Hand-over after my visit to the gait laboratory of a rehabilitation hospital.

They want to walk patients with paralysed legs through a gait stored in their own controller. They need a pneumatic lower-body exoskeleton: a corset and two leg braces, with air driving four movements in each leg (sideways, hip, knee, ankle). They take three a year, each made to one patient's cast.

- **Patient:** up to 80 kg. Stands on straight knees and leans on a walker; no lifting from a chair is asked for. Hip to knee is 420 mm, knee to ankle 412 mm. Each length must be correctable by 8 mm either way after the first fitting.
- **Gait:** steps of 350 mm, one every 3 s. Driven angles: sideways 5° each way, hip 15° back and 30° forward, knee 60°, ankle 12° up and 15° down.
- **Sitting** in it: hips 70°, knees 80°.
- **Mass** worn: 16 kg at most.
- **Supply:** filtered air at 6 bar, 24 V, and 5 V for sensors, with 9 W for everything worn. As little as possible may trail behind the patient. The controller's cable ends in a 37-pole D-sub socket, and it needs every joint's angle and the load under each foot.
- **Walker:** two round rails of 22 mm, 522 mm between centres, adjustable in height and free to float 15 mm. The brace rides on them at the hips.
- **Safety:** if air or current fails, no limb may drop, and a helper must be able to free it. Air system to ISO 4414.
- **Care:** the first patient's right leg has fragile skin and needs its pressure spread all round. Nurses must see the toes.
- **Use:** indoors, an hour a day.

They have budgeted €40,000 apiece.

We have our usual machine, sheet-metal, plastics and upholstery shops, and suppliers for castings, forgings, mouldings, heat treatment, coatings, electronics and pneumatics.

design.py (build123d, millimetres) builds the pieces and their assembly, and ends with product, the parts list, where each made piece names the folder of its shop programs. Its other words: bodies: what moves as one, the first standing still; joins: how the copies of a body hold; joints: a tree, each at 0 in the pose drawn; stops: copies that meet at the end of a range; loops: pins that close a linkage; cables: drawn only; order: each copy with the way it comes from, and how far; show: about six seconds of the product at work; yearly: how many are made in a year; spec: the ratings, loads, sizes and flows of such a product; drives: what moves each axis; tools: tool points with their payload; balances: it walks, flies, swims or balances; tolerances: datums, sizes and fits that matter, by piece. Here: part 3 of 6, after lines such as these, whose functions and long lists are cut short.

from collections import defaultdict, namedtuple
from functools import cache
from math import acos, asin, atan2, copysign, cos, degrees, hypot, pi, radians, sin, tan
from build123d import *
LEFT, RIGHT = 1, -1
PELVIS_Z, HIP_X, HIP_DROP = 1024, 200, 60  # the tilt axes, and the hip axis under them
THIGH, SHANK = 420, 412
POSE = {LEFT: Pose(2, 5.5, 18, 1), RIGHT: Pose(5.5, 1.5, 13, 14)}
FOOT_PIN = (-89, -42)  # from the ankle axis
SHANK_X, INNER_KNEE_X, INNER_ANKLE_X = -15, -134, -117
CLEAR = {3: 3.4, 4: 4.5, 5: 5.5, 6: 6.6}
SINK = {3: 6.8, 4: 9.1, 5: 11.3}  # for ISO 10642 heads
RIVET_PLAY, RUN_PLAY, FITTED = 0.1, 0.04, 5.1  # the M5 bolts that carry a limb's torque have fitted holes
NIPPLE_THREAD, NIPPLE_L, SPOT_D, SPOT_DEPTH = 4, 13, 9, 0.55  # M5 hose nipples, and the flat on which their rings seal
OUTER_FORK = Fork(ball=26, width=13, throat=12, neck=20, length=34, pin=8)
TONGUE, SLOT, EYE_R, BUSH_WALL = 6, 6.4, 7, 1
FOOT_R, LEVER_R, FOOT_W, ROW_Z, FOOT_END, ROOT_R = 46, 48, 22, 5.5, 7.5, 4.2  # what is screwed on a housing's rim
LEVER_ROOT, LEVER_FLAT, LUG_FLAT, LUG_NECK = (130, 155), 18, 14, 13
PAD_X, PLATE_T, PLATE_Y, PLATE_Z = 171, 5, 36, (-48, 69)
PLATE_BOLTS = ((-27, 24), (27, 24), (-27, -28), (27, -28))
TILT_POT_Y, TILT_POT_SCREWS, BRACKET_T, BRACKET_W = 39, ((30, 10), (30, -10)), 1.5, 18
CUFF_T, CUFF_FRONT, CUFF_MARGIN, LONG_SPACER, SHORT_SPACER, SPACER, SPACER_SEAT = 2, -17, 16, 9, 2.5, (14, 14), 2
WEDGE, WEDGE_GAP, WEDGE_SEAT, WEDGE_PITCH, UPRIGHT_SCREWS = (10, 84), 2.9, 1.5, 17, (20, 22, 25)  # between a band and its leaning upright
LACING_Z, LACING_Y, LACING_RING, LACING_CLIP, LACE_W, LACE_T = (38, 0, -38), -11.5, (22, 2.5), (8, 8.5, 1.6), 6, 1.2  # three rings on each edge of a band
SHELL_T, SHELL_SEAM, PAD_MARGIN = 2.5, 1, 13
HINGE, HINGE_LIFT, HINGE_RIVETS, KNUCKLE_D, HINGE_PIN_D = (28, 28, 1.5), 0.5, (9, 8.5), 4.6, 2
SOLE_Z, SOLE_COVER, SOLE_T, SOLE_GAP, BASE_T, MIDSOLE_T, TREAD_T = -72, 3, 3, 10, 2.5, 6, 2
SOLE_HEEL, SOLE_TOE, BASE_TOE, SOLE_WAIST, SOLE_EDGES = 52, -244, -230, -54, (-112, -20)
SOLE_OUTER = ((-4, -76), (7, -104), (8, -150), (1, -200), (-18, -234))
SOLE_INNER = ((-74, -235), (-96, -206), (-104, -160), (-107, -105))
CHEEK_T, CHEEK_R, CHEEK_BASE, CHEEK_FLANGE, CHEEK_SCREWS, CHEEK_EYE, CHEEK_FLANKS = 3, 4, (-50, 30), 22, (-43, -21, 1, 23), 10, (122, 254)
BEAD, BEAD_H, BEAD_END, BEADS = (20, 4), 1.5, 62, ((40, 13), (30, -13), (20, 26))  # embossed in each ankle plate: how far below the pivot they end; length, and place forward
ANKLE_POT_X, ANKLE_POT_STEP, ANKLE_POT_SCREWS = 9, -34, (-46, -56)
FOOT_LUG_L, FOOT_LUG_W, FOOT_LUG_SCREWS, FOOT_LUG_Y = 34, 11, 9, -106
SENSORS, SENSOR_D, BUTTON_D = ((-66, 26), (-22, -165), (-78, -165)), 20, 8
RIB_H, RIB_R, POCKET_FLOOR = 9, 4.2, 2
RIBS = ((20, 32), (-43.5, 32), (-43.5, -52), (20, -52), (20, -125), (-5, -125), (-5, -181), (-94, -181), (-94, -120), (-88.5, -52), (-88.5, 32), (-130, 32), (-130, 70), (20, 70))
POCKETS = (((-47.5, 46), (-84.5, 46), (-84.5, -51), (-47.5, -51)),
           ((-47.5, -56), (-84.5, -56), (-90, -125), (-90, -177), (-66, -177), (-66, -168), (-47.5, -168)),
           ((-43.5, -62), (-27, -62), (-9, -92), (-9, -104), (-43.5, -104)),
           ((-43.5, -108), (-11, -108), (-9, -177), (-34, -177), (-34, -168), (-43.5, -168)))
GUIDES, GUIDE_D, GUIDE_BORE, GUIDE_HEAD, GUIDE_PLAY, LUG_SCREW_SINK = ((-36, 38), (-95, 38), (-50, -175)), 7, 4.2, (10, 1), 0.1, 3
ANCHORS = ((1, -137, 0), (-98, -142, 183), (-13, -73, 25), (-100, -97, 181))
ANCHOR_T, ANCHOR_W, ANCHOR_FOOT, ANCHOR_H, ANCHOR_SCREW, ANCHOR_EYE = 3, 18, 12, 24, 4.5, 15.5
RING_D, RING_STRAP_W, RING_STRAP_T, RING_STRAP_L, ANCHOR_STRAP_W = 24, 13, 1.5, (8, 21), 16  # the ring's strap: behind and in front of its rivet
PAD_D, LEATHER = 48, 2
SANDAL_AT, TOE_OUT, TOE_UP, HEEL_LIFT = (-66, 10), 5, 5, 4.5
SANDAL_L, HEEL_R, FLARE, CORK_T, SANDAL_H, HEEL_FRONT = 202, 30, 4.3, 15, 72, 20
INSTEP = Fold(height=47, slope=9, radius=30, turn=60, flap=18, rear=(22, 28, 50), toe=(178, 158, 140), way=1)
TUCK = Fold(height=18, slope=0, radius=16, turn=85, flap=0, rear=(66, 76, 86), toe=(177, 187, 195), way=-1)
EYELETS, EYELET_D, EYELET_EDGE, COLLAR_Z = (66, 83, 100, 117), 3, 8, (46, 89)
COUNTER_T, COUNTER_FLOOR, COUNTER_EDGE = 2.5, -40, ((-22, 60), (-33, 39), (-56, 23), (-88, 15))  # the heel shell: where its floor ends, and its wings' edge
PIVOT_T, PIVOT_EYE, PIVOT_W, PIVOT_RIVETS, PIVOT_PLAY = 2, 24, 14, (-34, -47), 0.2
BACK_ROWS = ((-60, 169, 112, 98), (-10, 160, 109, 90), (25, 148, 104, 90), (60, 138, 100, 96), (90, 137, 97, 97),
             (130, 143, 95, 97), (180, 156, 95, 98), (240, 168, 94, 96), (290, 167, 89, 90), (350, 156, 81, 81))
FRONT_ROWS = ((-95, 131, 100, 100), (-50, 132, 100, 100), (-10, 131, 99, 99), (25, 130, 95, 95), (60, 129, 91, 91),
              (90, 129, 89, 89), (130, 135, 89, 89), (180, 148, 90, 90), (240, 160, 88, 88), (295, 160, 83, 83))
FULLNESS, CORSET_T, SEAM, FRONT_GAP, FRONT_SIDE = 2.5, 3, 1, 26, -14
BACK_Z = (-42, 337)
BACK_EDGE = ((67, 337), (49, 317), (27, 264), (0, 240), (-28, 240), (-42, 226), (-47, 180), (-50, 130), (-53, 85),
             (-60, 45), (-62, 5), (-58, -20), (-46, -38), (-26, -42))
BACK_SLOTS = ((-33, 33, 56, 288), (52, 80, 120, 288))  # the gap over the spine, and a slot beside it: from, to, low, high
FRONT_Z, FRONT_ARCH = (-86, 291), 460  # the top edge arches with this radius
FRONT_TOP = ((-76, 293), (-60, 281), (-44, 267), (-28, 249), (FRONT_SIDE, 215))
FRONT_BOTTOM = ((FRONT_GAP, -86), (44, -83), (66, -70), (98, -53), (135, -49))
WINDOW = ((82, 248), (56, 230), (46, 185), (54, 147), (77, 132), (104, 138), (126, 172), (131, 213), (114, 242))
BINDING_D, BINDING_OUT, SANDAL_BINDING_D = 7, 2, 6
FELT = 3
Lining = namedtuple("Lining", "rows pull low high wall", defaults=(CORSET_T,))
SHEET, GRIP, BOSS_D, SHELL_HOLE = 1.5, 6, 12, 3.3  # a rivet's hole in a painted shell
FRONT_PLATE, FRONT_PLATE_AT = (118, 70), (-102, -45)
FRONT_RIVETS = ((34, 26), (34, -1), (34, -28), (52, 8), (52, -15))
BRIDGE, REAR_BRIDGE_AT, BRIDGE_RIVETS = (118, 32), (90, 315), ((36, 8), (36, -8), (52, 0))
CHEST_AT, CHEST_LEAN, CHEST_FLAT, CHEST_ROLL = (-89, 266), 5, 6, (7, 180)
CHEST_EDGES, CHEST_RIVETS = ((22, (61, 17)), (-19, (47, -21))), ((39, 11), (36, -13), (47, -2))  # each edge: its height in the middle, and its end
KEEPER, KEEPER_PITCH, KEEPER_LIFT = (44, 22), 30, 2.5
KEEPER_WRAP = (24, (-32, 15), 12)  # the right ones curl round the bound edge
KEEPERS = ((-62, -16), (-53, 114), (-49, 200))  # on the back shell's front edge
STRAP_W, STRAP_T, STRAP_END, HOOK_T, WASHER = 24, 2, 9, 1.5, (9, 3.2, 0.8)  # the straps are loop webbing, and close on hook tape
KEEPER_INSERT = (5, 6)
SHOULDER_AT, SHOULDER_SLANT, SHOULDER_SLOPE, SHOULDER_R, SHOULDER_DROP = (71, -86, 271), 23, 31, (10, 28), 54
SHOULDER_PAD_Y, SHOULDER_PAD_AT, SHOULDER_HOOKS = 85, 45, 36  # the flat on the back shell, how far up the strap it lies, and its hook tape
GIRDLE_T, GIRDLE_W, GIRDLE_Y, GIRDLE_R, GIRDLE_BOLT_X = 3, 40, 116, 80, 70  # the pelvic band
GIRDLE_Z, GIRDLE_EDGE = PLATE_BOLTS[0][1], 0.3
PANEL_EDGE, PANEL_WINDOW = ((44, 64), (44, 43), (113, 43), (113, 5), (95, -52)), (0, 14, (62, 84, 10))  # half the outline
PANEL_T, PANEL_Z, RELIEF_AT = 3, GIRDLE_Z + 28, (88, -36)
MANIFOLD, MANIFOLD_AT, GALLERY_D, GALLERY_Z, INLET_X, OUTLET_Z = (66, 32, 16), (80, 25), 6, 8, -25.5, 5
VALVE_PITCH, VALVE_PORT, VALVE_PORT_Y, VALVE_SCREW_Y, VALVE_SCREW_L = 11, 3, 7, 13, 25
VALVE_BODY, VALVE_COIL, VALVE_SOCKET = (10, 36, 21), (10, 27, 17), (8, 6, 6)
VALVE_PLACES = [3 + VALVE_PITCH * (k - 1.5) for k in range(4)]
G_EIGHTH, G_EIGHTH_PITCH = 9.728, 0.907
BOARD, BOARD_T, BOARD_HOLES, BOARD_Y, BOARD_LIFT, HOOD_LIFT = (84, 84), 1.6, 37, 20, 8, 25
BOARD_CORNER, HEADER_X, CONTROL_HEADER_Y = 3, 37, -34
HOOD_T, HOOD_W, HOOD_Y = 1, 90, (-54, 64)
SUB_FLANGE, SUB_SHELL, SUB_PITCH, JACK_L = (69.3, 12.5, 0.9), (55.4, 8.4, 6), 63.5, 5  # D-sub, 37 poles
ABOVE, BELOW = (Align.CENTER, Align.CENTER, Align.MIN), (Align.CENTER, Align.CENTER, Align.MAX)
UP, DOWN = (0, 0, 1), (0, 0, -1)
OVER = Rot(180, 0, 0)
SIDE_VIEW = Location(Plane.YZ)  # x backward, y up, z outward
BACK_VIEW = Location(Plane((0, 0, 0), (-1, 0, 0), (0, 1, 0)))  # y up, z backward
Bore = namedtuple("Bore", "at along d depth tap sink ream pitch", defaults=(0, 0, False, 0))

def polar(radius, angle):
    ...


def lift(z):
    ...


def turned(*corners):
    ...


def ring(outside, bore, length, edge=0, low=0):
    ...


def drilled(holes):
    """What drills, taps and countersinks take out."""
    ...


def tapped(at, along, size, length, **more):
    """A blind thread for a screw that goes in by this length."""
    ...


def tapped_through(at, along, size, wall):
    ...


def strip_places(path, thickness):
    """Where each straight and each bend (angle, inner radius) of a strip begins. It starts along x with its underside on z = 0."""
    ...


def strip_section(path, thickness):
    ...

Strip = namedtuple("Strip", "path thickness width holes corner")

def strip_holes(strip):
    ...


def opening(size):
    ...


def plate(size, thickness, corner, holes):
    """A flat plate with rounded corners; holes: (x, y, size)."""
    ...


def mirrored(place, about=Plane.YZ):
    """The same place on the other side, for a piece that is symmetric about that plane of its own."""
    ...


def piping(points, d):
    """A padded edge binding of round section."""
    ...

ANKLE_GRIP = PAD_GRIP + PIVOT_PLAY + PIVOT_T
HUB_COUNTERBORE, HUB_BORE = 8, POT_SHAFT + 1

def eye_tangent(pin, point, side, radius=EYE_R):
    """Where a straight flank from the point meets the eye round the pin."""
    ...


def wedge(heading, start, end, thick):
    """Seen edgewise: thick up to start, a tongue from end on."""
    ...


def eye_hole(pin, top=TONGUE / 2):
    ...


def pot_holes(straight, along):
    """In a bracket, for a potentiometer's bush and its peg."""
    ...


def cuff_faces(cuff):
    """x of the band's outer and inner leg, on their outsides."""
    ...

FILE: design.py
def cuff_band(cuff):
    (outer, inner), leg, half = cuff_faces(cuff), cuff.back - CUFF_FRONT, (cuff.screws[1] - cuff.screws[0]) / 2
    laces = [(LACING_Y, z, 3 + RIVET_PLAY) for z in LACING_Z]
    outer_row, inner_row = [(0, side * half, CLEAR[4]) for side in (1, -1)], [(0, k * WEDGE_PITCH, CLEAR[3]) for k in cuff.row]
    holes = [*[(0, y - CUFF_FRONT, z, d) for y, z, d in outer_row + laces], *[(2, cuff.back - y, z, d) for y, z, d in inner_row + laces]]
    return Strip((leg, (180, (outer - inner) / 2 - CUFF_T), leg), CUFF_T, 2 * (half + CUFF_MARGIN), holes, 5)


def between(rows, z):
    """Half width and depths at any height, on a smooth curve through the rows."""
    k = max(i for i in range(len(rows) - 1) if rows[i][0] <= z or i == 0)
    before, a, b, after = rows[max(k - 1, 0)], rows[k], rows[k + 1], rows[min(k + 2, len(rows) - 1)]
    h = b[0] - a[0]
    t = (z - a[0]) / h
    return [(1 + 2 * t) * (1 - t) ** 2 * a[i] + t * (1 - t) ** 2 * h * (b[i] - before[i]) / (b[0] - before[0])
            + t * t * (3 - 2 * t) * b[i] + t * t * (t - 1) * h * (after[i] - a[i]) / (after[0] - a[0]) for i in (1, 2, 3)]


def girth(rows, z, wall=0.0, seam=180):
    """Points round a body's section."""
    wide, behind, ahead = (size - wall for size in between(rows, z))
    points = []
    for k in range(32):
        x, y = polar(1, seam + k * 360 / 32)
        r = (abs(x) ** FULLNESS + abs(y) ** FULLNESS) ** (-1 / FULLNESS)
        points.append((wide * r * x, (behind if y > 0 else ahead) * r * y, z))
    return points


@cache
def body_form(rows, wall=0.0, seam=180):
    """The wearer's cast, less a wall."""
    low, high = rows[0][0], rows[-1][0]
    count = round((high - low) / 28)
    heights = [low + (high - low) * k / count for k in range(count + 1)]
    return Solid.make_loft([Wire([Edge.make_spline(girth(rows, z, wall, seam), periodic=True, parameters=list(range(33)))]) for z in heights])


def other_radius(value, radius):
    return max(1 - abs(value / radius) ** FULLNESS, 0) ** (1 / FULLNESS)


def flank_point(rows, y, z, wall=0.0):
    wide, behind, ahead = (size - wall for size in between(rows, z))
    return Vector(wide * other_radius(y, behind if y > 0 else ahead), y, z)


def face_point(rows, x, z, way=-1, wall=0.0):
    wide, behind, ahead = (size - wall for size in between(rows, z))
    return Vector(x, way * (behind if way > 0 else ahead) * other_radius(x, wide), z)


def flank_place(rows, y, z, lift):
    """A place over the flank: x round the body toward the front, z outward."""
    here = flank_point(rows, y, z)
    forward, rise = flank_point(rows, y - 1, z) - flank_point(rows, y + 1, z), flank_point(rows, y, z + 5) - flank_point(rows, y, z - 5)
    return Location(Plane(here, forward, rise.cross(forward))) * Pos(0, 0, lift)


def bosses(seats, d=BOSS_D, depth=22):
    """seats: (place of a rivet on the shell's face, the shell's share of its grip)."""
    return [place * Solid.make_cylinder(d / 2, depth, Plane.XY.reverse()) for place, _ in seats]


def rivet_ways(seats):
    return [place * turned((0, 1), (SHELL_HOLE, 1), (SHELL_HOLE, -grip), (7, -grip), (7, -24), (0, -24)) for place, grip in seats]


LACING_CENTRE = LACING_CLIP[1] + (LACING_RING[0] - LACING_RING[1]) / 2  # in front of the clip's rivet


def make_lacing_ring():
    """A welded ring in a folded clip, whose rivet is at the origin; x is forward."""
    (outside, wire), (width, reach, thickness) = LACING_RING, LACING_CLIP
    with BuildPart() as piece:
        with BuildSketch():
            with Locations((reach / 2, 0)):
                Rectangle(reach, width)
            Circle(width / 2)
            Circle((3 + RIVET_PLAY) / 2, mode=Mode.SUBTRACT)
        extrude(amount=thickness)
        with Locations((reach + 0.3, 0, thickness / 2)):
            Cylinder(wire, width - 0.2, rotation=(90, 0, 0))
        with Locations((LACING_CENTRE, 0, thickness / 2)):
            Torus((outside - wire) / 2, wire / 2, rotation=(0, 0, 90))
    return piece.part


def hinge_places(shell):
    """On the outer and the inner seam; x is forward."""
    outer = [flank_place(shell.rows, 0, z, HINGE_LIFT) for z in shell.hinges]
    return outer + [mirrored(place, Plane.XZ) for place in outer]


def hinge_rivets(half):
    """half: 1 for the front leaf, -1 for the rear one."""
    return [Pos(half * HINGE_RIVETS[0], side * HINGE_RIVETS[1], 0) for side in (1, -1)]


def make_hinge_leaf(half):
    """The front leaf has the two outer knuckles and the loose pin, the rear leaf the middle knuckle."""
    (width, height, thickness), third = HINGE, HINGE[1] / 3
    with BuildPart() as leaf:
        with BuildSketch():
            RectangleRounded(width, height, 4)
            Rectangle(width, 2 * height, align=(Align.MAX if half > 0 else Align.MIN, Align.CENTER), mode=Mode.SUBTRACT)
            with Locations(*hinge_rivets(half)):
                Circle((3 + RIVET_PLAY) / 2, mode=Mode.SUBTRACT)
            with Locations(*([(0, 0)] if half > 0 else [(0, third), (0, -third)])):
                Rectangle(KNUCKLE_D + 0.4, third + 0.1, mode=Mode.SUBTRACT)
        extrude(amount=thickness)
        with Locations(*[Location((0, y, KNUCKLE_D / 2 + 0.1), (90, 0, 0)) for y in ((third, -third) if half > 0 else (0,))]):
            Cylinder(KNUCKLE_D / 2, third - 0.1)
        with Locations(Location((0, 0, KNUCKLE_D / 2 + 0.1), (90, 0, 0))):
            Cylinder(HINGE_PIN_D / 2 + 0.03 * (half < 0), height + 1, mode=Mode.ADD if half > 0 else Mode.SUBTRACT)
    return leaf.part


HINGE_GRIP = 4.5


def make_cuff_half(shell, half):
    places, wide, deep = hinge_places(shell), shell.rows[-1][1] + 5, shell.rows[-1][2] + 5
    seats = [(place * rivet, HINGE_GRIP - HINGE[2]) for place in places for rivet in hinge_rivets(half)]
    (outer, inner), (front, rear), seam = shell.high, shell.low, -half * SHELL_SEAM / 2
    with BuildPart() as piece:
        add(body_form(shell.rows, 0, 90 * half))
        with Locations(*places):
            Box(HINGE[0] - 1, HINGE[1] - 1, 8, align=BELOW)
        add([body_form(shell.rows, SHELL_T, 90 * half), *rivet_ways(seats)], mode=Mode.SUBTRACT)
        with BuildSketch(Plane.XZ):
            with BuildLine():
                Polyline((wide, outer), (wide, front - 5), (-wide, front - 5), (-wide, inner))
                Spline((-wide, inner), (-0.45 * wide, inner + 0.45 * (outer - inner)), (0.3 * wide, outer - 0.1 * (outer - inner)), (wide, outer))
            make_face()
        extrude(amount=deep, both=True, mode=Mode.INTERSECT)
        with BuildSketch(Plane.YZ):
            low = {1: front, -1: rear}
            Polygon((seam, (2 * front + rear) / 3), (seam, outer + 5), (-half * deep, outer + 5), (-half * deep, low[half]), align=None)
        extrude(amount=wide, both=True, mode=Mode.INTERSECT)
    return piece.part


def cuff_pad(shell, half):
    """Felt in one half of a cuff, clear of the hinges' rivets."""
    low, high = shell.low[half < 0] + shell.pad, shell.high[1] - 2
    wide, reach = shell.rows[-1][1], sorted((-half * PAD_MARGIN, -half * shell.rows[-1][2]))
    return Lining(shell.rows, "-Y" if half > 0 else "+Y", (-wide, reach[0], low), (wide, reach[1], high), SHELL_T)


def make_lace(shell, level):
    """A turn of tape round the cuff; its two ends are knotted to the band's rings, and draw the cuff back into the band."""
    (outside, wire), (outer, inner), z = LACING_RING, cuff_faces(shell.cuff), sum(shell.cuff.screws) / 2 + LACING_Z[level]
    knot = Vector((outer - inner + LACING_CLIP[2]) / 2, LACING_Y - LACING_CENTRE - (outside - wire) / 2 + 0.25 - shell.y)
    start = min((Vector(x, y) for x, y, _ in girth(shell.rows, z) if x > 0 > y), key=lambda p: (p.Y - knot.Y) / (knot.X - p.X))
    with BuildPart() as lace:
        with BuildSketch(Plane.XY.offset(z)):
            with BuildLine():
                Spline(*[point[:2] for point in girth(shell.rows, z, -LACE_T)], periodic=True)
            make_face()
            for side in (1, -1):
                first, last = Vector(side * start.X, start.Y), Vector(side * knot.X, knot.Y)
                with Locations(Location((first + last) / 2, degrees(atan2(last.Y - first.Y, last.X - first.X)))):
                    Rectangle((last - first).length, LACE_T)
                with Locations(last):
                    Circle(wire / 2 + 0.2 + LACE_T)
                    Circle(wire / 2 + 0.2, mode=Mode.SUBTRACT)
            with BuildLine():
                Spline(*[point[:2] for point in girth(shell.rows, z)], periodic=True)
            make_face(mode=Mode.SUBTRACT)
        extrude(amount=LACE_W / 2, both=True)
    return lace.part


# ================================================================ foot
# From the ankle axis; the sole's layers are drawn on z = 0.
SOLE_TOP = SOLE_Z - SOLE_COVER
SOLE_UNDER = SOLE_TOP - SOLE_T
BASE_Z = SOLE_UNDER - SOLE_GAP - BASE_T
GUIDE_L = SOLE_GAP - RIB_H + BASE_T + GUIDE_PLAY + GUIDE_HEAD[1]
CHEEK_X = (SHANK_X, INNER_ANKLE_X)
CHEEK_INSET = CHEEK_T / 2 + CHEEK_R + CHEEK_FLANGE - 8
FLANGE_SCREWS = [(x + way * CHEEK_INSET, y) for x, way in zip(CHEEK_X, (-1, 1)) for y in CHEEK_SCREWS]
LUG_FEET = [(0, FOOT_LUG_Y + side * FOOT_LUG_SCREWS) for side in (1, -1)]
ANCHOR = Strip((ANCHOR_FOOT, (90, ANCHOR_T), ANCHOR_H - 2 * ANCHOR_T), ANCHOR_T, ANCHOR_W,
               (*[(0, ANCHOR_SCREW, side * ANCHOR_SCREW, CLEAR[3]) for side in (1, -1)], (2, ANCHOR_EYE - 2 * ANCHOR_T, 0, 3 + RIVET_PLAY)), 3)
ANCHOR_PLACES = [Pos(x, y, 0) * Rot(0, 0, way) * Pos(-ANCHOR_SCREW, 0, 0) for x, y, way in ANCHORS]
ANCHOR_SCREWS = [tuple((place * hole).position)[:2] for place in ANCHOR_PLACES for hole in strip_holes(ANCHOR)[:2]]
RING_STRAP = Strip((sum(RING_STRAP_L), (180, ANCHOR_T / 2), sum(RING_STRAP_L)), RING_STRAP_T, RING_STRAP_W,
                   ((0, RING_STRAP_L[0], 0, 3 + RIVET_PLAY), (2, RING_STRAP_L[1], 0, 3 + RIVET_PLAY)), 3)
ANCHOR_STRAP = Strip((16, (-120, 7), 14), STRAP_T, ANCHOR_STRAP_W, ((0, 7, 0, 3 + RIVET_PLAY),), 3)
SOLE_HOLES = [tapped_through((x, y, SOLE_T), DOWN, 3, SOLE_T) for x, y in (*FLANGE_SCREWS, *ANCHOR_SCREWS)]
RIB_HOLES = [*[tapped((x, y, -RIB_H), UP, 4, 10 - GUIDE_L) for x, y in GUIDES], *[Bore((x, y, -RIB_H), UP, CLEAR[4], RIB_H + SOLE_T + 1) for x, y in LUG_FEET]]


def sole_outline(toe, holes, notch=False):
    """holes: (x, y, diameter). The lower layers end short of the toe."""
    (inner, outer), cut = SOLE_EDGES, toe - SOLE_TOE
    edge = [(outer, SOLE_WAIST), *SOLE_OUTER, (-46, SOLE_TOE), *SOLE_INNER, (inner, SOLE_WAIST)]
    with BuildSketch() as sole:
        with BuildLine():
            Spline(*[(x, y + cut * (y / SOLE_TOE) ** 3 * (y < SOLE_WAIST)) for x, y in edge], tangents=((0, -1), (0, 1)), tangent_scalars=(1, 1))
            FilletPolyline((inner, SOLE_WAIST), (inner, SOLE_HEEL), (outer, SOLE_HEEL), (outer, SOLE_WAIST), radius=32)
        make_face()
        for x, y, d in holes:
            with Locations((x, y)):
                Circle(d / 2, mode=Mode.SUBTRACT)
        if notch:
            with Locations((-FOOT_LUG_W / 2 - 0.5, FOOT_LUG_Y)):
                Rectangle(30, FOOT_LUG_L + 1, align=(Align.MIN, Align.CENTER), mode=Mode.SUBTRACT)
            with Locations(*[place * Pos(-0.5, 0, 0) for place in ANCHOR_PLACES]):
                Rectangle(30, ANCHOR_W + 1, align=(Align.MIN, Align.CENTER), mode=Mode.SUBTRACT)
    return sole.sketch


BASE_WINDOW = ((-38, 8), (-92, 8), (-88, -148), (-20, -148), (-20, -100), (-38, -60))  # the sensors' leads pass under the ribs in it


def rounded_polygon(corners, radius):
    with BuildSketch() as outline:
        with BuildLine():
            FilletPolyline(*corners, radius=radius, close=True)
        make_face()
    return outline.sketch


def rib_outline():
    with BuildSketch() as ribs:
        add(sole_outline(SOLE_TOE, []))
        add(rounded_polygon(RIBS, RIB_R), mode=Mode.INTERSECT)
    return ribs.sketch

def make_sole_plate():
    """Its ribs carry the wearer from sensor to sensor. They stand 1 mm over the base plate, which meets them if it rocks or is overloaded."""
    with BuildPart() as sole:
        extrude(sole_outline(SOLE_TOE, []), SOLE_T, dir=UP)
        extrude(rib_outline(), RIB_H, dir=DOWN)
        for pocket in POCKETS:
            extrude(Plane.XY.offset(-RIB_H) * rounded_polygon(pocket, RIB_R), RIB_H + SOLE_T - POCKET_FLOOR, dir=UP, mode=Mode.SUBTRACT)
        add(drilled(SOLE_HOLES + RIB_HOLES), mode=Mode.SUBTRACT)
        with Locations(*[(x, y, -RIB_H) for x, y in LUG_FEET]):
            Cylinder(HUB_COUNTERBORE / 2, LUG_SCREW_SINK, align=ABOVE, mode=Mode.SUBTRACT)
    return sole.part


def make_sole_guide():
    """Screwed under the ribs; the base plate slides on it and hangs on its head, so that the sensors get no shear and no pull"""
    (head, thickness), d = GUIDE_HEAD, GUIDE_D - GUIDE_PLAY
    return turned((GUIDE_BORE, 0), (head, 0, 0.2), (head, thickness), (d, thickness), (d, GUIDE_L, 0.3), (GUIDE_BORE, GUIDE_L))


def make_sole_cover():
    with BuildPart() as cover:
        extrude(sole_outline(SOLE_TOE, [], notch=True), SOLE_COVER)
    return cover.part


BASE_HOLES = [Bore((x, y, BASE_T), DOWN, GUIDE_D, BASE_T + 1) for x, y in GUIDES]


def make_base_plate():
    with BuildPart() as base:
        extrude(sole_outline(BASE_TOE, [(x, y, CLEAR[4]) for x, y in SENSORS]), BASE_T)
        extrude(rounded_polygon(BASE_WINDOW, 10), BASE_T, dir=UP, mode=Mode.SUBTRACT)
        add(drilled(BASE_HOLES), mode=Mode.SUBTRACT)
    return base.part


def make_tread(thickness):
    """Its holes leave the screws of sensors and guides free."""
    with BuildPart() as tread:
        extrude(sole_outline(BASE_TOE, [(x, y, GUIDE_HEAD[0] + 1) for x, y in SENSORS + GUIDES]), thickness)
    return tread.part


def make_sole_foam():
    """Closes the gap between the plates round the toe."""
    (outer, back), (inner, front) = RIBS[5], RIBS[7]
    with BuildPart() as foam:
        with BuildSketch():
            add(sole_outline(BASE_TOE, []))
            with Locations((inner, back - 1)):
                Rectangle(300, 300, align=(Align.CENTER, Align.MIN), mode=Mode.SUBTRACT)
            with Locations(((inner + outer) / 2, front - 0.5)):
                RectangleRounded(outer - inner + 1, 100, RIB_R, align=(Align.CENTER, Align.MIN), mode=Mode.SUBTRACT)
        extrude(amount=SOLE_GAP)
    return foam.part


CHEEK_H = -SOLE_UNDER - CHEEK_R
CHEEK_RIM = CHEEK_H - 10  # where the flanks begin to slope
CHEEK_PATH = (CHEEK_H, (90, CHEEK_R), CHEEK_FLANGE)
CHEEK_HOLES = [Bore((0, 0, 0), UP, OUTER_FORK.pin + 2 * BUSH_WALL, CHEEK_T + 2, ream=True),
               *[tapped_through((-z, 0, 0), UP, 3, CHEEK_T) for z in ANKLE_POT_SCREWS]]


def cheek_outline():
    with BuildSketch() as outline:
        Circle(CHEEK_EYE)
        Polygon(polar(CHEEK_EYE, CHEEK_FLANKS[1]), *[(CHEEK_RIM, -y) for y in reversed(CHEEK_BASE)], polar(CHEEK_EYE, CHEEK_FLANKS[0]), align=None)
    return outline.sketch


def bead(z, length):
    """The room that a bead takes beyond a face at this height: its walls slope at 45 degrees to a flat crest."""
    with BuildPart() as room:
        with BuildSketch(Plane.XY.offset(z)):
            SlotOverall(length + 2 * BEAD_H, BEAD[1] + 2 * BEAD_H)
        with BuildSketch(Plane.XY.offset(z - BEAD_H)):
            SlotOverall(length, BEAD[1])
        loft(ruled=True)
    return room.part


def make_ankle_plate():
    """The pivot is at the origin; x runs down to the flange under the sole, y forward."""
    back, front = CHEEK_BASE[1], CHEEK_BASE[0]
    with BuildPart() as cheek:
        with BuildSketch(Plane.XZ.offset(back)):
            with Locations((CHEEK_RIM, 0)):
                add(Plane.XZ.to_local_coords(strip_section((CHEEK_H - CHEEK_RIM, *CHEEK_PATH[1:]), CHEEK_T)))
        extrude(amount=front - back)
        extrude(cheek_outline(), CHEEK_T)
        for length, y in BEADS:
            with Locations((BEAD_END - length / 2, y)):
                add(bead(0, length))
                add(bead(CHEEK_T, length), mode=Mode.SUBTRACT)
        with Locations(*[Location((CHEEK_H + CHEEK_R, -y, CHEEK_INSET + CHEEK_T / 2), (0, 90, 0)) for y in CHEEK_SCREWS]):
            Cylinder(CLEAR[3] / 2, 4 * CHEEK_T, mode=Mode.SUBTRACT)
        add(drilled(CHEEK_HOLES), mode=Mode.SUBTRACT)
    return cheek.part


ANKLE_POT_FOOT, ANKLE_POT_BASE = ANKLE_POT_SCREWS[1] - 5, SHANK_X + CHEEK_T / 2
ANKLE_POT_BRACKET = Strip((ANKLE_POT_STEP - ANKLE_POT_FOOT - 2 * BRACKET_T, (90, BRACKET_T), ANKLE_POT_X - ANKLE_POT_BASE - 4 * BRACKET_T, (-90, BRACKET_T),
                           10 - ANKLE_POT_STEP - BRACKET_T), BRACKET_T, BRACKET_W,
                          (*[(0, z - ANKLE_POT_FOOT, 0, CLEAR[3]) for z in ANKLE_POT_SCREWS], *pot_holes(4, -ANKLE_POT_STEP - BRACKET_T)), 4)

FOOT_LUG_H, FOOT_LUG_LEAD = FOOT_PIN[1] - SOLE_TOP, FOOT_LUG_Y - FOOT_PIN[0]
FOOT_LUG_TAPER = (90, 12 - FOOT_LUG_H, -LUG_FLAT)
FOOT_LUG_HOLES = [tapped((FOOT_LUG_LEAD + side * FOOT_LUG_SCREWS, -FOOT_LUG_H, 0), (0, 1, 0), 4, 7) for side in (1, -1)]


def make_foot_lug():
    """In side view, about its pin; it leans back along the cylinder's thrust."""
    shoulders = [(FOOT_LUG_LEAD + side * FOOT_LUG_L / 2, 8 - FOOT_LUG_H) for side in (1, -1)]
    flanks = [eye_tangent((0, 0), shoulder, side) for shoulder, side in zip(shoulders, (1, -1))]
    with BuildPart() as lug:
        with BuildSketch():
            Polygon((shoulders[0][0], -FOOT_LUG_H), shoulders[0], *flanks, shoulders[1], (shoulders[1][0], -FOOT_LUG_H), align=None)
            Circle(EYE_R)
            fillet(vertices().sort_by_distance(shoulders[0])[0], ROOT_R)
        extrude(amount=FOOT_LUG_W, both=True)
        extrude(wedge(*FOOT_LUG_TAPER, FOOT_LUG_W), 100, both=True, mode=Mode.INTERSECT)
        add(drilled([*FOOT_LUG_HOLES, eye_hole((0, 0))]), mode=Mode.SUBTRACT)
    return lug.part


def make_ankle_pad():
    return ring(PAD_D, OUTER_FORK.pin + 0.2, LEATHER)


# ---------------------------------------------------------------- sandal
# About the heel's centre, on the outsole's underside, the toe toward -y. A quarter: x forward from there, y up, z into the sandal.
SANDAL = Pos(*SANDAL_AT, SOLE_Z + HEEL_LIFT) * Rot(0, 0, TOE_OUT) * Rot(-TOE_UP, 0, 0)
QUARTER_PLACE = Rot(0, 0, FLARE) * Location(Plane((HEEL_R, 0, 0), (0, -1, 0), (-1, 0, 0)))
HEEL_PATH = ((89.5 - FLARE, HEEL_R - LEATHER), 0.01)


def heel_outline(radius, *side):
    """A round heel, and two sides through points (along the quarter, in from its outer face)."""
    points = [tuple((QUARTER_PLACE * Pos(along, 0, inset)).position)[:2] for along, inset in ((0, HEEL_R - radius), *side)]
    with BuildSketch() as outline:
        with BuildLine():
            ThreePointArc(points[0], (0, radius), (-points[0][0], points[0][1]))
            FilletPolyline(*points, *[(-x, y) for x, y in reversed(points)], radius=5)
        make_face()
    return outline.sketch


def make_footbed(thickness):
    """Narrower in front, where the quarters curl under the foot."""
    inset = TUCK.radius - (TUCK.radius - LEATHER) * cos(radians(TUCK.turn))
    with BuildPart() as bed:
        extrude(heel_outline(HEEL_R - LEATHER, (TUCK.rear[0] - 4, LEATHER), (TUCK.rear[2] - 3, inset), (SANDAL_L, inset)), thickness, dir=UP)
    return bed.part


def fold_line(fold):
    """x runs along the line at which the leather leaves the flat side."""
    return Pos(0, fold.height, 0) * Rot(0, 0, -fold.slope)


def fold_arc(fold):
    return radians(fold.turn) * (fold.radius - LEATHER / 2)


def fold_edge(fold, edge, s):
    """Along the fold, at the distance s across it: a parabola through the edge's three sizes."""
    t = s / (fold_arc(fold) + fold.flap)
    return edge[0] * (1 - t) * (1 - 2 * t) + 4 * edge[1] * t * (1 - t) + edge[2] * t * (2 * t - 1)


def fold_place(fold, s):
    """The leather's outer face at the distance s across the fold."""
    turn, beyond = fold.turn * min(s / fold_arc(fold), 1), max(s - fold_arc(fold), 0)
    return fold_line(fold) * lift(fold.radius) * Rot(fold.way * turn, 0, 0) * Pos(0, fold.way * beyond, -fold.radius)


def fold_point(fold, along, s, depth=0.0):
    return (fold_place(fold, s) * Pos(along, 0, depth)).position


def quarter_wall():
    """The flat side, between the two folds."""
    throat, toe = (tuple(fold_point(INSTEP, edge[0], 0))[:2] for edge in (INSTEP.rear, INSTEP.toe))
    notch = TUCK.rear[0] - LEATHER
    return [(0, LEATHER), (notch, LEATHER), (notch, TUCK.height), (TUCK.toe[0], TUCK.height), toe, throat, (HEEL_FRONT, throat[1]), (HEEL_FRONT, SANDAL_H), (0, SANDAL_H)]


@cache
def make_quarter():
    def section(fold, s):
        first, last = (fold_edge(fold, edge, s) for edge in (fold.rear, fold.toe))
        return Face(Wire.make_polygon([fold_point(fold, along, s, depth) for along, depth in ((first, 0), (last, 0), (last, LEATHER), (first, LEATHER))]))

    with BuildPart() as quarter:
        with BuildSketch():
            Polygon(*quarter_wall(), align=None)
        extrude(amount=LEATHER)
        revolve(quarter.faces().sort_by(Axis.X)[0], Axis((0, 0, HEEL_R), (0, 1, 0)), HEEL_PATH[0][0])
        for fold in (INSTEP, TUCK):
            loft([section(fold, fold_arc(fold) * k / 6) for k in range(7)])
        loft([section(INSTEP, fold_arc(INSTEP) + INSTEP.flap * k / 2) for k in range(3)])
        with Locations(*[fold_place(INSTEP, fold_arc(INSTEP) + INSTEP.flap - EYELET_EDGE) * Pos(along, 0, 0) for along in EYELETS]):
            Cylinder(EYELET_D / 2, 3 * LEATHER, mode=Mode.SUBTRACT)
    return quarter.part


def fold_binding(fold, edge, way, count):
    """Points beside a rear edge (way -1) or a toe edge (+1), from the fold to the leather's end."""
    points, reach = [], SANDAL_BINDING_D / 2 - 0.7
    for k in range(count + 1):
        s = (fold_arc(fold) + fold.flap) * k / count
        beside_edge = Vector(1, fold_edge(fold, edge, s - 0.5) - fold_edge(fold, edge, s + 0.5)).normalized() * way * reach
        points.append(fold_point(fold, fold_edge(fold, edge, s) + beside_edge.X, s + beside_edge.Y, LEATHER / 2))
    return points


@cache
def make_toe_binding():
    return piping([*reversed(fold_binding(TUCK, TUCK.toe, 1, 3)[1:]), *fold_binding(INSTEP, INSTEP.toe, 1, 6)], SANDAL_BINDING_D)


def make_throat_binding():
    return piping(fold_binding(INSTEP, INSTEP.rear, -1, 12)[3:-1], SANDAL_BINDING_D)


HEEL_TURN = 180 - 2 * FLARE
SANDAL_COLLAR = Strip((HEEL_FRONT, (HEEL_TURN, HEEL_R - 2 * LEATHER), HEEL_FRONT), LEATHER, COLLAR_Z[1] - COLLAR_Z[0], (), 8)
# The side pivots, on the heel shell's two flats: y is up and z away from the shoe.
PIVOT_INSET = ANKLE_GRIP - OUTER_FORK.width / 2
PIVOTS = (Pos(SHANK_X - PIVOT_INSET, 0, 0) * SIDE_VIEW, Pos(INNER_ANKLE_X + PIVOT_INSET, 0, 0) * SIDE_VIEW * Rot(0, 180, 0))
PIVOT_HOLE = Bore((0, 0, PIVOT_T), DOWN, OUTER_FORK.pin + 0.1, PIVOT_T + 1)


def make_side_pivot():
    """Riveted to the heel shell; its eye hangs on the ankle's pin."""
    length = PIVOT_W / 2 - PIVOT_RIVETS[1]
    with BuildPart() as pivot:
        with BuildSketch():
            Circle(PIVOT_EYE / 2)
            RectangleRounded(PIVOT_W, length, PIVOT_W / 3, align=(Align.CENTER, Align.MAX))
            with Locations(*[(0, z) for z in PIVOT_RIVETS]):
                Circle((3 + RIVET_PLAY) / 2, mode=Mode.SUBTRACT)
        extrude(amount=PIVOT_T)
        add(drilled([PIVOT_HOLE]), mode=Mode.SUBTRACT)
    return pivot.part


@cache
def make_heel_shell():
    """A cup round the heel, from the ankle axis. Its floor is a wedge that stands on the sole and lifts the toe; its wings sweep down to the waist."""
    (top, high), (tip, _), under = COUNTER_EDGE[0], COUNTER_EDGE[-1], -3 * HEEL_LIFT
    with BuildPart() as shell:
        extrude(SANDAL * lift(under) * heel_outline(HEEL_R + COUNTER_T, (SANDAL_L, -COUNTER_T)), SANDAL_H - under, dir=Plane(SANDAL).z_dir)
        with BuildSketch(Plane(SANDAL * SIDE_VIEW)):
            with BuildLine():
                Spline(*COUNTER_EDGE)
                Polyline(COUNTER_EDGE[-1], (tip, 0), (COUNTER_FLOOR, 0), (COUNTER_FLOOR, under), (2 * HEEL_R, under), (2 * HEEL_R, high), (top, high))
            make_face()
        extrude(amount=SANDAL_L, both=True, mode=Mode.INTERSECT)
        with Locations(*[place * Pos(0, sum(PIVOT_RIVETS) / 2, 0) for place in PIVOTS]):
            Box(PIVOT_W, PIVOT_RIVETS[0] - PIVOT_RIVETS[1] + PIVOT_W, HEEL_R / 2, align=BELOW)
        extrude(SANDAL * heel_outline(HEEL_R, (SANDAL_L, 0)), SANDAL_H, dir=Plane(SANDAL).z_dir, mode=Mode.SUBTRACT)
        add(rivet_ways([(place * Pos(0, z, 0), GRIP - PIVOT_T) for place in PIVOTS for z in PIVOT_RIVETS]), mode=Mode.SUBTRACT)
        split(bisect_by=Plane.XY.offset(SOLE_Z))
    return shell.part


# ================================================================ corset
FRONT_VIEW = Location(Plane.XZ)  # y up, z forward
FRONT_PLATE_PLACE, CHEST_PLACE = Pos(0, *FRONT_PLATE_AT) * FRONT_VIEW, Pos(0, *CHEST_AT) * Rot(-CHEST_LEAN, 0, 0) * FRONT_VIEW
REAR_BRIDGE_PLACE = Pos(0, *REAR_BRIDGE_AT) * BACK_VIEW
KEEPER_PLACES = [flank_place(BACK_ROWS, y, z, KEEPER_LIFT) for y, z in KEEPERS]
KEEPER_BACK, KEEPER_FRONT = Pos(-KEEPER_PITCH / 2, 0, 0), Pos(KEEPER_PITCH / 2, 0, 0)
SHOULDER_KEEPER = Pos(SHOULDER_AT) * FRONT_VIEW * Rot(0, 0, 90 - SHOULDER_SLANT)
SHOULDER_PAD = SHOULDER_KEEPER * Pos(SHOULDER_PAD_AT, 0, SHOULDER_AT[1] - SHOULDER_PAD_Y) * OVER


def both_sides(rivets):
    return [(side * x, y, 3 + RIVET_PLAY) for x, y in rivets for side in (1, -1)]


def make_front_plate():
    return plate(FRONT_PLATE, SHEET, 22, both_sides(FRONT_RIVETS))


def make_bridge_strip():
    return plate(BRIDGE, SHEET, 5, both_sides(BRIDGE_RIVETS))


CHEST_PATH = (CHEST_FLAT, (-CHEST_ROLL[0], CHEST_ROLL[1]), CHEST_EDGES[0][1][0])
CHEST_WING = strip_places(CHEST_PATH, SHEET)[2]
CHEST_SEATS = [CHEST_WING * Pos(x - CHEST_WING.position.X, y, 0) for x, y in CHEST_RIVETS]


def chest_outline():
    """Both long edges arch, and the ends slant with the keepers."""
    with BuildSketch() as outline:
        with BuildLine():
            top, bottom = (ThreePointArc((-x, y), (0, middle), (x, y)) for middle, (x, y) in CHEST_EDGES)
            Line(top @ 0, bottom @ 0)
            Line(top @ 1, bottom @ 1)
        make_face()
        fillet(vertices(), 3)
    return outline.sketch


def make_chest_bridge():
    with BuildPart() as bridge:
        extrude(strip_section(CHEST_PATH, SHEET), BRIDGE[1], both=True)
        with Locations(*CHEST_SEATS):
            Cylinder((3 + RIVET_PLAY) / 2, 4 * SHEET, mode=Mode.SUBTRACT)
        mirror(about=Plane.YZ)
        extrude(chest_outline(), BRIDGE[1], both=True, mode=Mode.INTERSECT)
    return bridge.part


def make_keeper():
    """A rivet holds it to its shell; its other end takes a strap's rivet."""
    return plate(KEEPER, SHEET, 6, [(side * KEEPER_PITCH / 2, 0, 3 + RIVET_PLAY) for side in (1, -1)])


KEEPER_END = (KEEPER[0] - KEEPER_PITCH) / 2
CURVED_KEEPER = Strip(KEEPER_WRAP, SHEET, KEEPER[1] + 2, ((0, KEEPER_END, 0, 3 + RIVET_PLAY), (2, KEEPER_WRAP[2] - KEEPER_END, 0, CLEAR[4])), 7)
KEEPER_TAIL = Pos(-KEEPER[0] / 2, 0, 0)


def make_plate_binding():
    """On the front plate's upper edge, between the shells."""
    y, z = FRONT_PLATE_AT[0] - SHEET / 2, FRONT_PLATE_AT[1] + FRONT_PLATE[1] / 2 + 1.5
    return piping([(x, y, z) for x in (1 - FRONT_GAP, 0, FRONT_GAP - 1)], SANDAL_BINDING_D - 1)


def side_strap(lead, *path):
    """From under a keeper round to the hook tape on the front shell; its tip curls up, to be pulled by."""
    return Strip((STRAP_END + lead, *path), STRAP_T, STRAP_W, ((0, STRAP_END, 0, 3 + RIVET_PLAY),), 6)


STRAPS = {"Hip strap": (side_strap(6, (-23, 60), 28, (70, 10), 10), 19), "Waist strap": (side_strap(2, (-48, 30), 25, (80, 10), 16), 5),
          "Chest strap": (side_strap(4, (-27, 50), 43, (50, 10), 14), -67)}  # each with its slant on the keeper
STRAP_PLACES = [keeper * KEEPER_FRONT * Rot(0, 0, slant) * Pos(-STRAP_END, 0, -STRAP_T) for keeper, (_, slant) in zip(KEEPER_PLACES, STRAPS.values())]
HOOK_LENGTHS = (55, 50, 45)
SHOULDER_RISE, (NAPE_R, BLADE_R) = 17, SHOULDER_R
SHOULDER_SPAN = SHOULDER_PAD_Y + HOOK_T - SHOULDER_AT[1] - STRAP_T
SHOULDER_RUN = (SHOULDER_SPAN - NAPE_R * (1 - sin(radians(SHOULDER_SLOPE))) - BLADE_R * (1 + sin(radians(SHOULDER_SLOPE)))) / cos(radians(SHOULDER_SLOPE))
SHOULDER_STRAP = Strip((SHOULDER_RISE, (SHOULDER_SLOPE - 90, NAPE_R), SHOULDER_RUN, (-90 - SHOULDER_SLOPE, BLADE_R), SHOULDER_DROP), STRAP_T, STRAP_W,
                       ((0, STRAP_END, 0, 3 + RIVET_PLAY),), 6)
GIRDLE_LEG = PLATE_Y + GIRDLE_Y - GIRDLE_R
GIRDLE_BACK = 2 * (PAD_X - GIRDLE_T - GIRDLE_R)
GIRDLE = Strip((GIRDLE_LEG, (90, GIRDLE_R), GIRDLE_BACK, (90, GIRDLE_R), GIRDLE_LEG), GIRDLE_T, GIRDLE_W,
               (*[(0, PLATE_Y + y, 0, CLEAR[6]) for y, _ in PLATE_BOLTS[:2]], *[(4, GIRDLE_LEG - PLATE_Y - y, 0, CLEAR[6]) for y, _ in PLATE_BOLTS[:2]],
                *[(2, GIRDLE_BACK / 2 + side * GIRDLE_BOLT_X, 0, CLEAR[6]) for side in (1, -1)],
                *[(2, GIRDLE_BACK / 2 + side * BOARD_HOLES, GIRDLE_Z - PANEL_Z - BOARD_Y + BOARD_HOLES, CLEAR[5]) for side in (1, -1)]), 3)
INSERT_D, INSERT_L = 8, 8
INSERT_PLACES = [*[Pos(PAD_X - GIRDLE_T * (z == GIRDLE_Z), y, z) * SIDE_VIEW for y, z in PLATE_BOLTS], Pos(GIRDLE_BOLT_X, GIRDLE_Y, GIRDLE_Z) * BACK_VIEW]
BACK_SEATS = [*[(place * KEEPER_BACK, GRIP - SHEET) for place in KEEPER_PLACES], *[(REAR_BRIDGE_PLACE * Pos(-x, y, 0), GRIP - SHEET) for x, y in BRIDGE_RIVETS]]


def back_edge():
    return Edge.make_spline(BACK_EDGE, [(-1, 0), (1, 0)], scale=False)


@cache
def make_back_shell():
    """The left half, with the hollow pad for the hip's side plate."""
    with BuildPart() as shell:
        with BuildSketch(Plane.YZ.offset(PAD_X)):
            with Locations((0, (BACK_Z[0] + PLATE_Z[1]) / 2)):
                RectangleRounded(2 * PLATE_Y, PLATE_Z[1] - BACK_Z[0] - 2, 8)
                RectangleRounded(2 * (PLATE_Y - CORSET_T), PLATE_Z[1] - BACK_Z[0] - 2 - 2 * CORSET_T, 5, mode=Mode.SUBTRACT)
            with Locations(*PLATE_BOLTS):
                Circle(INSERT_D)
        extrude(amount=-45)
        with Locations((PAD_X, 0, GIRDLE_Z)):
            Box(2 * GIRDLE_T, 3 * PLATE_Y, GIRDLE_W + 0.6, mode=Mode.SUBTRACT)
        add(body_form(BACK_ROWS))
        add(bosses(BACK_SEATS) + bosses([(INSERT_PLACES[-1], 0)], 18, 28))
        with Locations(SHOULDER_PAD):
            Box(SHOULDER_HOOKS, STRAP_W, 20, align=BELOW)
        add([body_form(BACK_ROWS, CORSET_T), *rivet_ways(BACK_SEATS)], mode=Mode.SUBTRACT)
        with Locations(*INSERT_PLACES):
            Cylinder(INSERT_D / 2, INSERT_L + 1.5, align=BELOW, mode=Mode.SUBTRACT)
        with BuildSketch(Plane.YZ.offset(SEAM)):
            with BuildLine():
                add(back_edge())
                Polyline(BACK_EDGE[-1], (150, BACK_Z[0]), (150, BACK_Z[1]), BACK_EDGE[0])
            make_face()
        extrude(amount=HIP_X, mode=Mode.INTERSECT)
        with BuildSketch(Plane.XZ):
            for (first, last, low, high), corner in zip(BACK_SLOTS, (2, 10)):
                with Locations((first, low)):
                    RectangleRounded(last - first, high - low, corner, align=Align.MIN)
        extrude(amount=-150, mode=Mode.SUBTRACT)
    return shell.part


FRONT_SEATS = [(place, GRIP - SHEET) for place in (*[FRONT_PLATE_PLACE * Pos(x, y, 0) for x, y in FRONT_RIVETS], *[CHEST_PLACE * seat for seat in CHEST_SEATS],
                                                   SHOULDER_KEEPER * KEEPER_BACK)]
KEEPER_SCREWS = {LEFT: [], RIGHT: [place * KEEPER_TAIL * strip_holes(CURVED_KEEPER)[1] for place in KEEPER_PLACES]}  # screwed on at the right, strapped at the left


def front_top():
    return Edge.make_spline(FRONT_TOP)


def arch(x):
    """The height of the front shells' top edge."""
    return FRONT_Z[1] - FRONT_ARCH + (FRONT_ARCH ** 2 - x ** 2) ** 0.5


def front_bottom():
    return Edge.make_spline(FRONT_BOTTOM, [(1, 0), (1, 0)], scale=False)


def window():
    return Edge.make_spline(WINDOW, periodic=True)


def make_front_shell(side):
    with BuildPart() as shell:
        add(body_form(FRONT_ROWS))
        add(bosses([*FRONT_SEATS, *[(seat, 0) for seat in KEEPER_SCREWS[side]]]))
        insert_ways = [seat * Solid.make_cylinder(KEEPER_INSERT[0] / 2, KEEPER_INSERT[1] + 1.5, Plane.XY.reverse()) for seat in KEEPER_SCREWS[side]]
        add([body_form(FRONT_ROWS, CORSET_T), *rivet_ways(FRONT_SEATS), *insert_ways], mode=Mode.SUBTRACT)
        with BuildSketch(Plane.YZ):
            with BuildLine():
                add(front_top())
                Polyline(FRONT_TOP[-1], (FRONT_SIDE, -120), (-150, -120), (-150, FRONT_TOP[0][1]), FRONT_TOP[0])
            make_face()
        extrude(amount=HIP_X, mode=Mode.INTERSECT)
        with BuildSketch(Plane.XZ):
            with BuildLine():
                add(front_bottom())
                Polyline(FRONT_BOTTOM[-1], (HIP_X, FRONT_BOTTOM[-1][1]), (HIP_X, arch(HIP_X)))
                ThreePointArc(*[(x, arch(x)) for x in (HIP_X, HIP_X / 2, FRONT_GAP)])
                Line((FRONT_GAP, arch(FRONT_GAP)), FRONT_BOTTOM[0])
            make_face()
            add(Face(Wire([window()])), mode=Mode.SUBTRACT)
        extrude(amount=150, mode=Mode.INTERSECT)
        if side == RIGHT:
            mirror(about=Plane.YZ, mode=Mode.REPLACE)
    return shell.part


def layer_on(rows, outside, inside, trim):
    """What lies between two walls of the cast's form, within a solid."""
    with BuildPart() as layer:
        add(trim)
        add(body_form(rows, outside), mode=Mode.INTERSECT)
        add(body_form(rows, inside), mode=Mode.SUBTRACT)
    return layer.part


def box_between(low, high):
    return Solid.make_box(*(Vector(high) - Vector(low)), Plane(low))


def make_lining(lining):
    """Glued into a shell, with a seam to the next panel."""
    return layer_on(lining.rows, lining.wall, lining.wall + FELT, box_between(lining.low, lining.high))


def make_side_hooks(k):
    """The hook tape under a side strap; the strap holds wherever it is pressed on."""
    strap, length = list(STRAPS.values())[k][0], HOOK_LENGTHS[k]
    end = STRAP_PLACES[k] * strip_places(strap.path, STRAP_T)[3]
    with BuildPart() as tape:
        add(layer_on(FRONT_ROWS, -HOOK_T, 0, end * box_between((-length, -STRAP_W / 2, -30), (0, STRAP_W / 2, 5))))
        with BuildSketch(Plane.XZ):
            add(Face(Wire([Edge.make_spline([p + (p - window().center(CenterOf.BOUNDING_BOX)).normalized() * BINDING_OUT for p in map(Vector, WINDOW)], periodic=True)])))
        extrude(amount=150, mode=Mode.SUBTRACT)
    return tape.part


def make_shoulder_hooks():
    return plate((SHOULDER_HOOKS, STRAP_W), HOOK_T, 1, [])


def beside(edge, count, way, first=0, last=1):
    """Points that follow a trim line on its open side."""
    spots = [first + (last - first) * k / count for k in range(count + 1)]
    return [edge @ t + (edge % t).cross(Vector(0, 0, way)).normalized() * BINDING_OUT for t in spots]


MID_WALL = CORSET_T / 2


def make_window_binding():
    return piping([face_point(FRONT_ROWS, p.X, p.Y, wall=MID_WALL) for p in beside(window(), 24, -1, 0.001, 0.999)], BINDING_D - 1)


def both_halves(points):
    return [*[Vector(-p.X, p.Y, p.Z) for p in reversed(points)], *points]


def make_top_binding():
    middle = [face_point(FRONT_ROWS, x, arch(x) + BINDING_OUT, wall=MID_WALL) for x in (15, 45, 75, 98, 116)]
    flank = [flank_point(FRONT_ROWS, p.X, p.Y, MID_WALL) for p in beside(front_top(), 3, -1, 0.36, 0.7)]
    return piping(both_halves(middle + flank), BINDING_D - 1)


def make_bottom_binding():
    front = [face_point(FRONT_ROWS, p.X, p.Y, wall=MID_WALL) for p in beside(front_bottom(), 8, 1, 0, 0.8)]
    flank = [flank_point(FRONT_ROWS, y, FRONT_BOTTOM[-1][1] - BINDING_OUT, MID_WALL) for y in (-46, -30, FRONT_SIDE)]
    return piping(both_halves([face_point(FRONT_ROWS, 9, FRONT_Z[0] - BINDING_OUT, wall=MID_WALL), *front, *flank]), BINDING_D)


def make_back_binding():
    """Along the left shell's top and down its front edge."""
    top = [face_point(BACK_ROWS, x, BACK_Z[1] + BINDING_OUT, 1, MID_WALL) for x in (SEAM, 30, 60, 85)]
    return piping([*top, *[flank_point(BACK_ROWS, p.X, p.Y, MID_WALL) for p in beside(back_edge(), 40, 1, 0.012, 0.975)]], BINDING_D)


# ================================================================ valve pack
# Seen from behind, on the pelvic band: y up, z backward.
BOARD_POSTS = [(x * BOARD_HOLES, BOARD_Y + y * BOARD_HOLES) for x in (1, -1) for y in (1, -1)]
MANIFOLD_FEET = [(sum(pair) / 2, side * VALVE_PITCH) for pair in (VALVE_PLACES[:2], VALVE_PLACES[2:]) for side in (1, -1)]
PANEL_BOLTS = [(side * GIRDLE_BOLT_X, GIRDLE_Z - PANEL_Z) for side in (1, -1)]
PANEL_HOLES = [*[tapped_through((x, y, PANEL_T), DOWN, 3, PANEL_T) for x, y in (*BOARD_POSTS, *[(side * RELIEF_AT[0], RELIEF_AT[1]) for side in (1, -1)])],
               *[Bore((side * (MANIFOLD_AT[0] + x), MANIFOLD_AT[1] + y, 0), UP, CLEAR[3], PANEL_T + 1, sink=SINK[3]) for side in (1, -1) for x, y in MANIFOLD_FEET]]


def make_valve_panel():
    holes = [*[(x, y, CLEAR[6]) for x, y in PANEL_BOLTS], PANEL_WINDOW]
    with BuildPart() as panel:
        with BuildSketch():
            add(rounded_polygon([*reversed(PANEL_EDGE), *[(-x, y) for x, y in PANEL_EDGE]], 4))
            for x, y, hole in holes:
                with Locations((x, y)):
                    add(opening(hole), mode=Mode.SUBTRACT)
        extrude(amount=PANEL_T)
        add(drilled(PANEL_HOLES), mode=Mode.SUBTRACT)
    return panel.part


# The manifold: x runs outward along its gallery, y along the valves, z away from the panel.
def g_eighth(at, along, thread):
    return Bore(at, along, G_EIGHTH, thread + 3 * G_EIGHTH_PITCH, thread + 1.5 * G_EIGHTH_PITCH, pitch=G_EIGHTH_PITCH)


GALLERY_END = (MANIFOLD[0] / 2, 0, GALLERY_Z)
INLETS = {side: (INLET_X, side * MANIFOLD[1] / 2, GALLERY_Z) for side in (1, -1)}
OUTLETS = {(x, side): (x, side * MANIFOLD[1] / 2, OUTLET_Z) for x in VALVE_PLACES for side in (1, -1)}
MANIFOLD_HOLES = [
    *[Bore((x, 0, MANIFOLD[2]), DOWN, VALVE_PORT, MANIFOLD[2] - GALLERY_Z) for x in VALVE_PLACES],
    *[Bore((x, side * VALVE_PORT_Y, MANIFOLD[2]), DOWN, VALVE_PORT, MANIFOLD[2] - OUTLET_Z) for x, side in OUTLETS],
    *[tapped((x, side * VALVE_SCREW_Y, MANIFOLD[2]), DOWN, 3, VALVE_SCREW_L - VALVE_BODY[2]) for x, side in OUTLETS],
    *[tapped((x, y, 0), UP, 3, 8 - PANEL_T) for x, y in MANIFOLD_FEET],
    *[tapped(at, (0, -side, 0), 5, NIPPLE_THREAD) for (_, side), at in OUTLETS.items()],
    *[Bore(at, (0, -side, 0), VALVE_PORT, MANIFOLD[1] / 2 - VALVE_PORT_Y + VALVE_PORT / 2) for (_, side), at in OUTLETS.items()],
    *[g_eighth(at, (0, -side, 0), 6) for side, at in INLETS.items()], Bore(INLETS[1], (0, -1, 0), GALLERY_D, MANIFOLD[1] - 4),
    g_eighth(GALLERY_END, (-1, 0, 0), 8), Bore(GALLERY_END, (-1, 0, 0), GALLERY_D, MANIFOLD[0] / 2 - INLET_X)]


def make_manifold():
    """A gallery feeds four valves, which seal on its flat top by their gaskets; each has an outlet above and one below."""
    with BuildPart() as manifold:
        Box(*MANIFOLD, align=ABOVE)
        add(drilled(MANIFOLD_HOLES), mode=Mode.SUBTRACT)
    return manifold.part


def make_driver_board():
    return plate(BOARD, BOARD_T, BOARD_CORNER, [(x, y - BOARD_Y, 3.2) for x, y in BOARD_POSTS])


HOOD_Z = PANEL_T + BOARD_LIFT + BOARD_T + HOOD_LIFT

HOOD_DEEP, HOOD_TOP = HOOD_Z - PANEL_T - HOOD_T - 1, HOOD_Y[1] - HOOD_Y[0] - 2 * HOOD_T
HOOD = Strip((HOOD_DEEP, (-90, HOOD_T), HOOD_TOP, (-90, HOOD_T), HOOD_DEEP), HOOD_T, HOOD_W,
             ((0, HOOD_DEEP / 2, 0, (SUB_SHELL[1] + 1.2, SUB_SHELL[0] + 1.2, 2.5)), *[(0, HOOD_DEEP / 2, side * SUB_PITCH / 2, 3.2) for side in (1, -1)],
              *[(2, y - HOOD_Y[0] - HOOD_T, x, CLEAR[3]) for x, y in BOARD_POSTS]), 3)


# ================================================================ putting it together
# Places are those of the left side; the right side takes their mirror images, in its own pose.
PLACES, BODIES = defaultdict(list), defaultdict(list)
ORDER, JOINS, JOINTS, STOPS, LOOPS, DRIVES, FLOWS, PORTS = [], [], [], [], [], [], [], {}
PELVIS = Pos(0, 0, PELVIS_Z)
HAND = {LEFT: "Left", RIGHT: "Right"}
OUT, IN, BACK, FORE = (1, 0, 0), (-1, 0, 0), (0, 1, 0), (0, -1, 0)
Links = namedtuple("Links", "hip thigh shank foot")  # thigh and shank from the knee axis


def links(side):
    pose = POSE[side]
    hip = PELVIS * Pos(HIP_X, 0, 0) * Rot(0, -pose.tilt, 0)
    thigh = hip * Pos(0, 0, -HIP_DROP) * Rot(-pose.hip, 0, 0) * Pos(0, 0, -THIGH)
    shank = thigh * Rot(pose.knee, 0, 0)
    return Links(hip, thigh, shank, shank * Pos(0, 0, -SHANK) * Rot(-pose.ankle, 0, 0))


def body_name(side, link):
    return link if link == "corset" else f"{HAND[side].lower()} {link}"


def spot(side, place):
    x, y, z = place.position
    return [round(side * x, 4), round(y, 4), round(z, 4)]


def heading(side, place, way=UP):
    x, y, z = (place * Pos(way)).position - place.position
    return [round(side * x, 6), round(y, 6), round(z, 6)]


def turning(side, place, way):
    """A hinge's axis: its mirror image turns the other way round."""
    return [side * v for v in heading(side, place, way)]


def beside_axis(x, y, z):
    """A place whose z points outward."""
    return Pos(x, y, z) * SIDE_VIEW
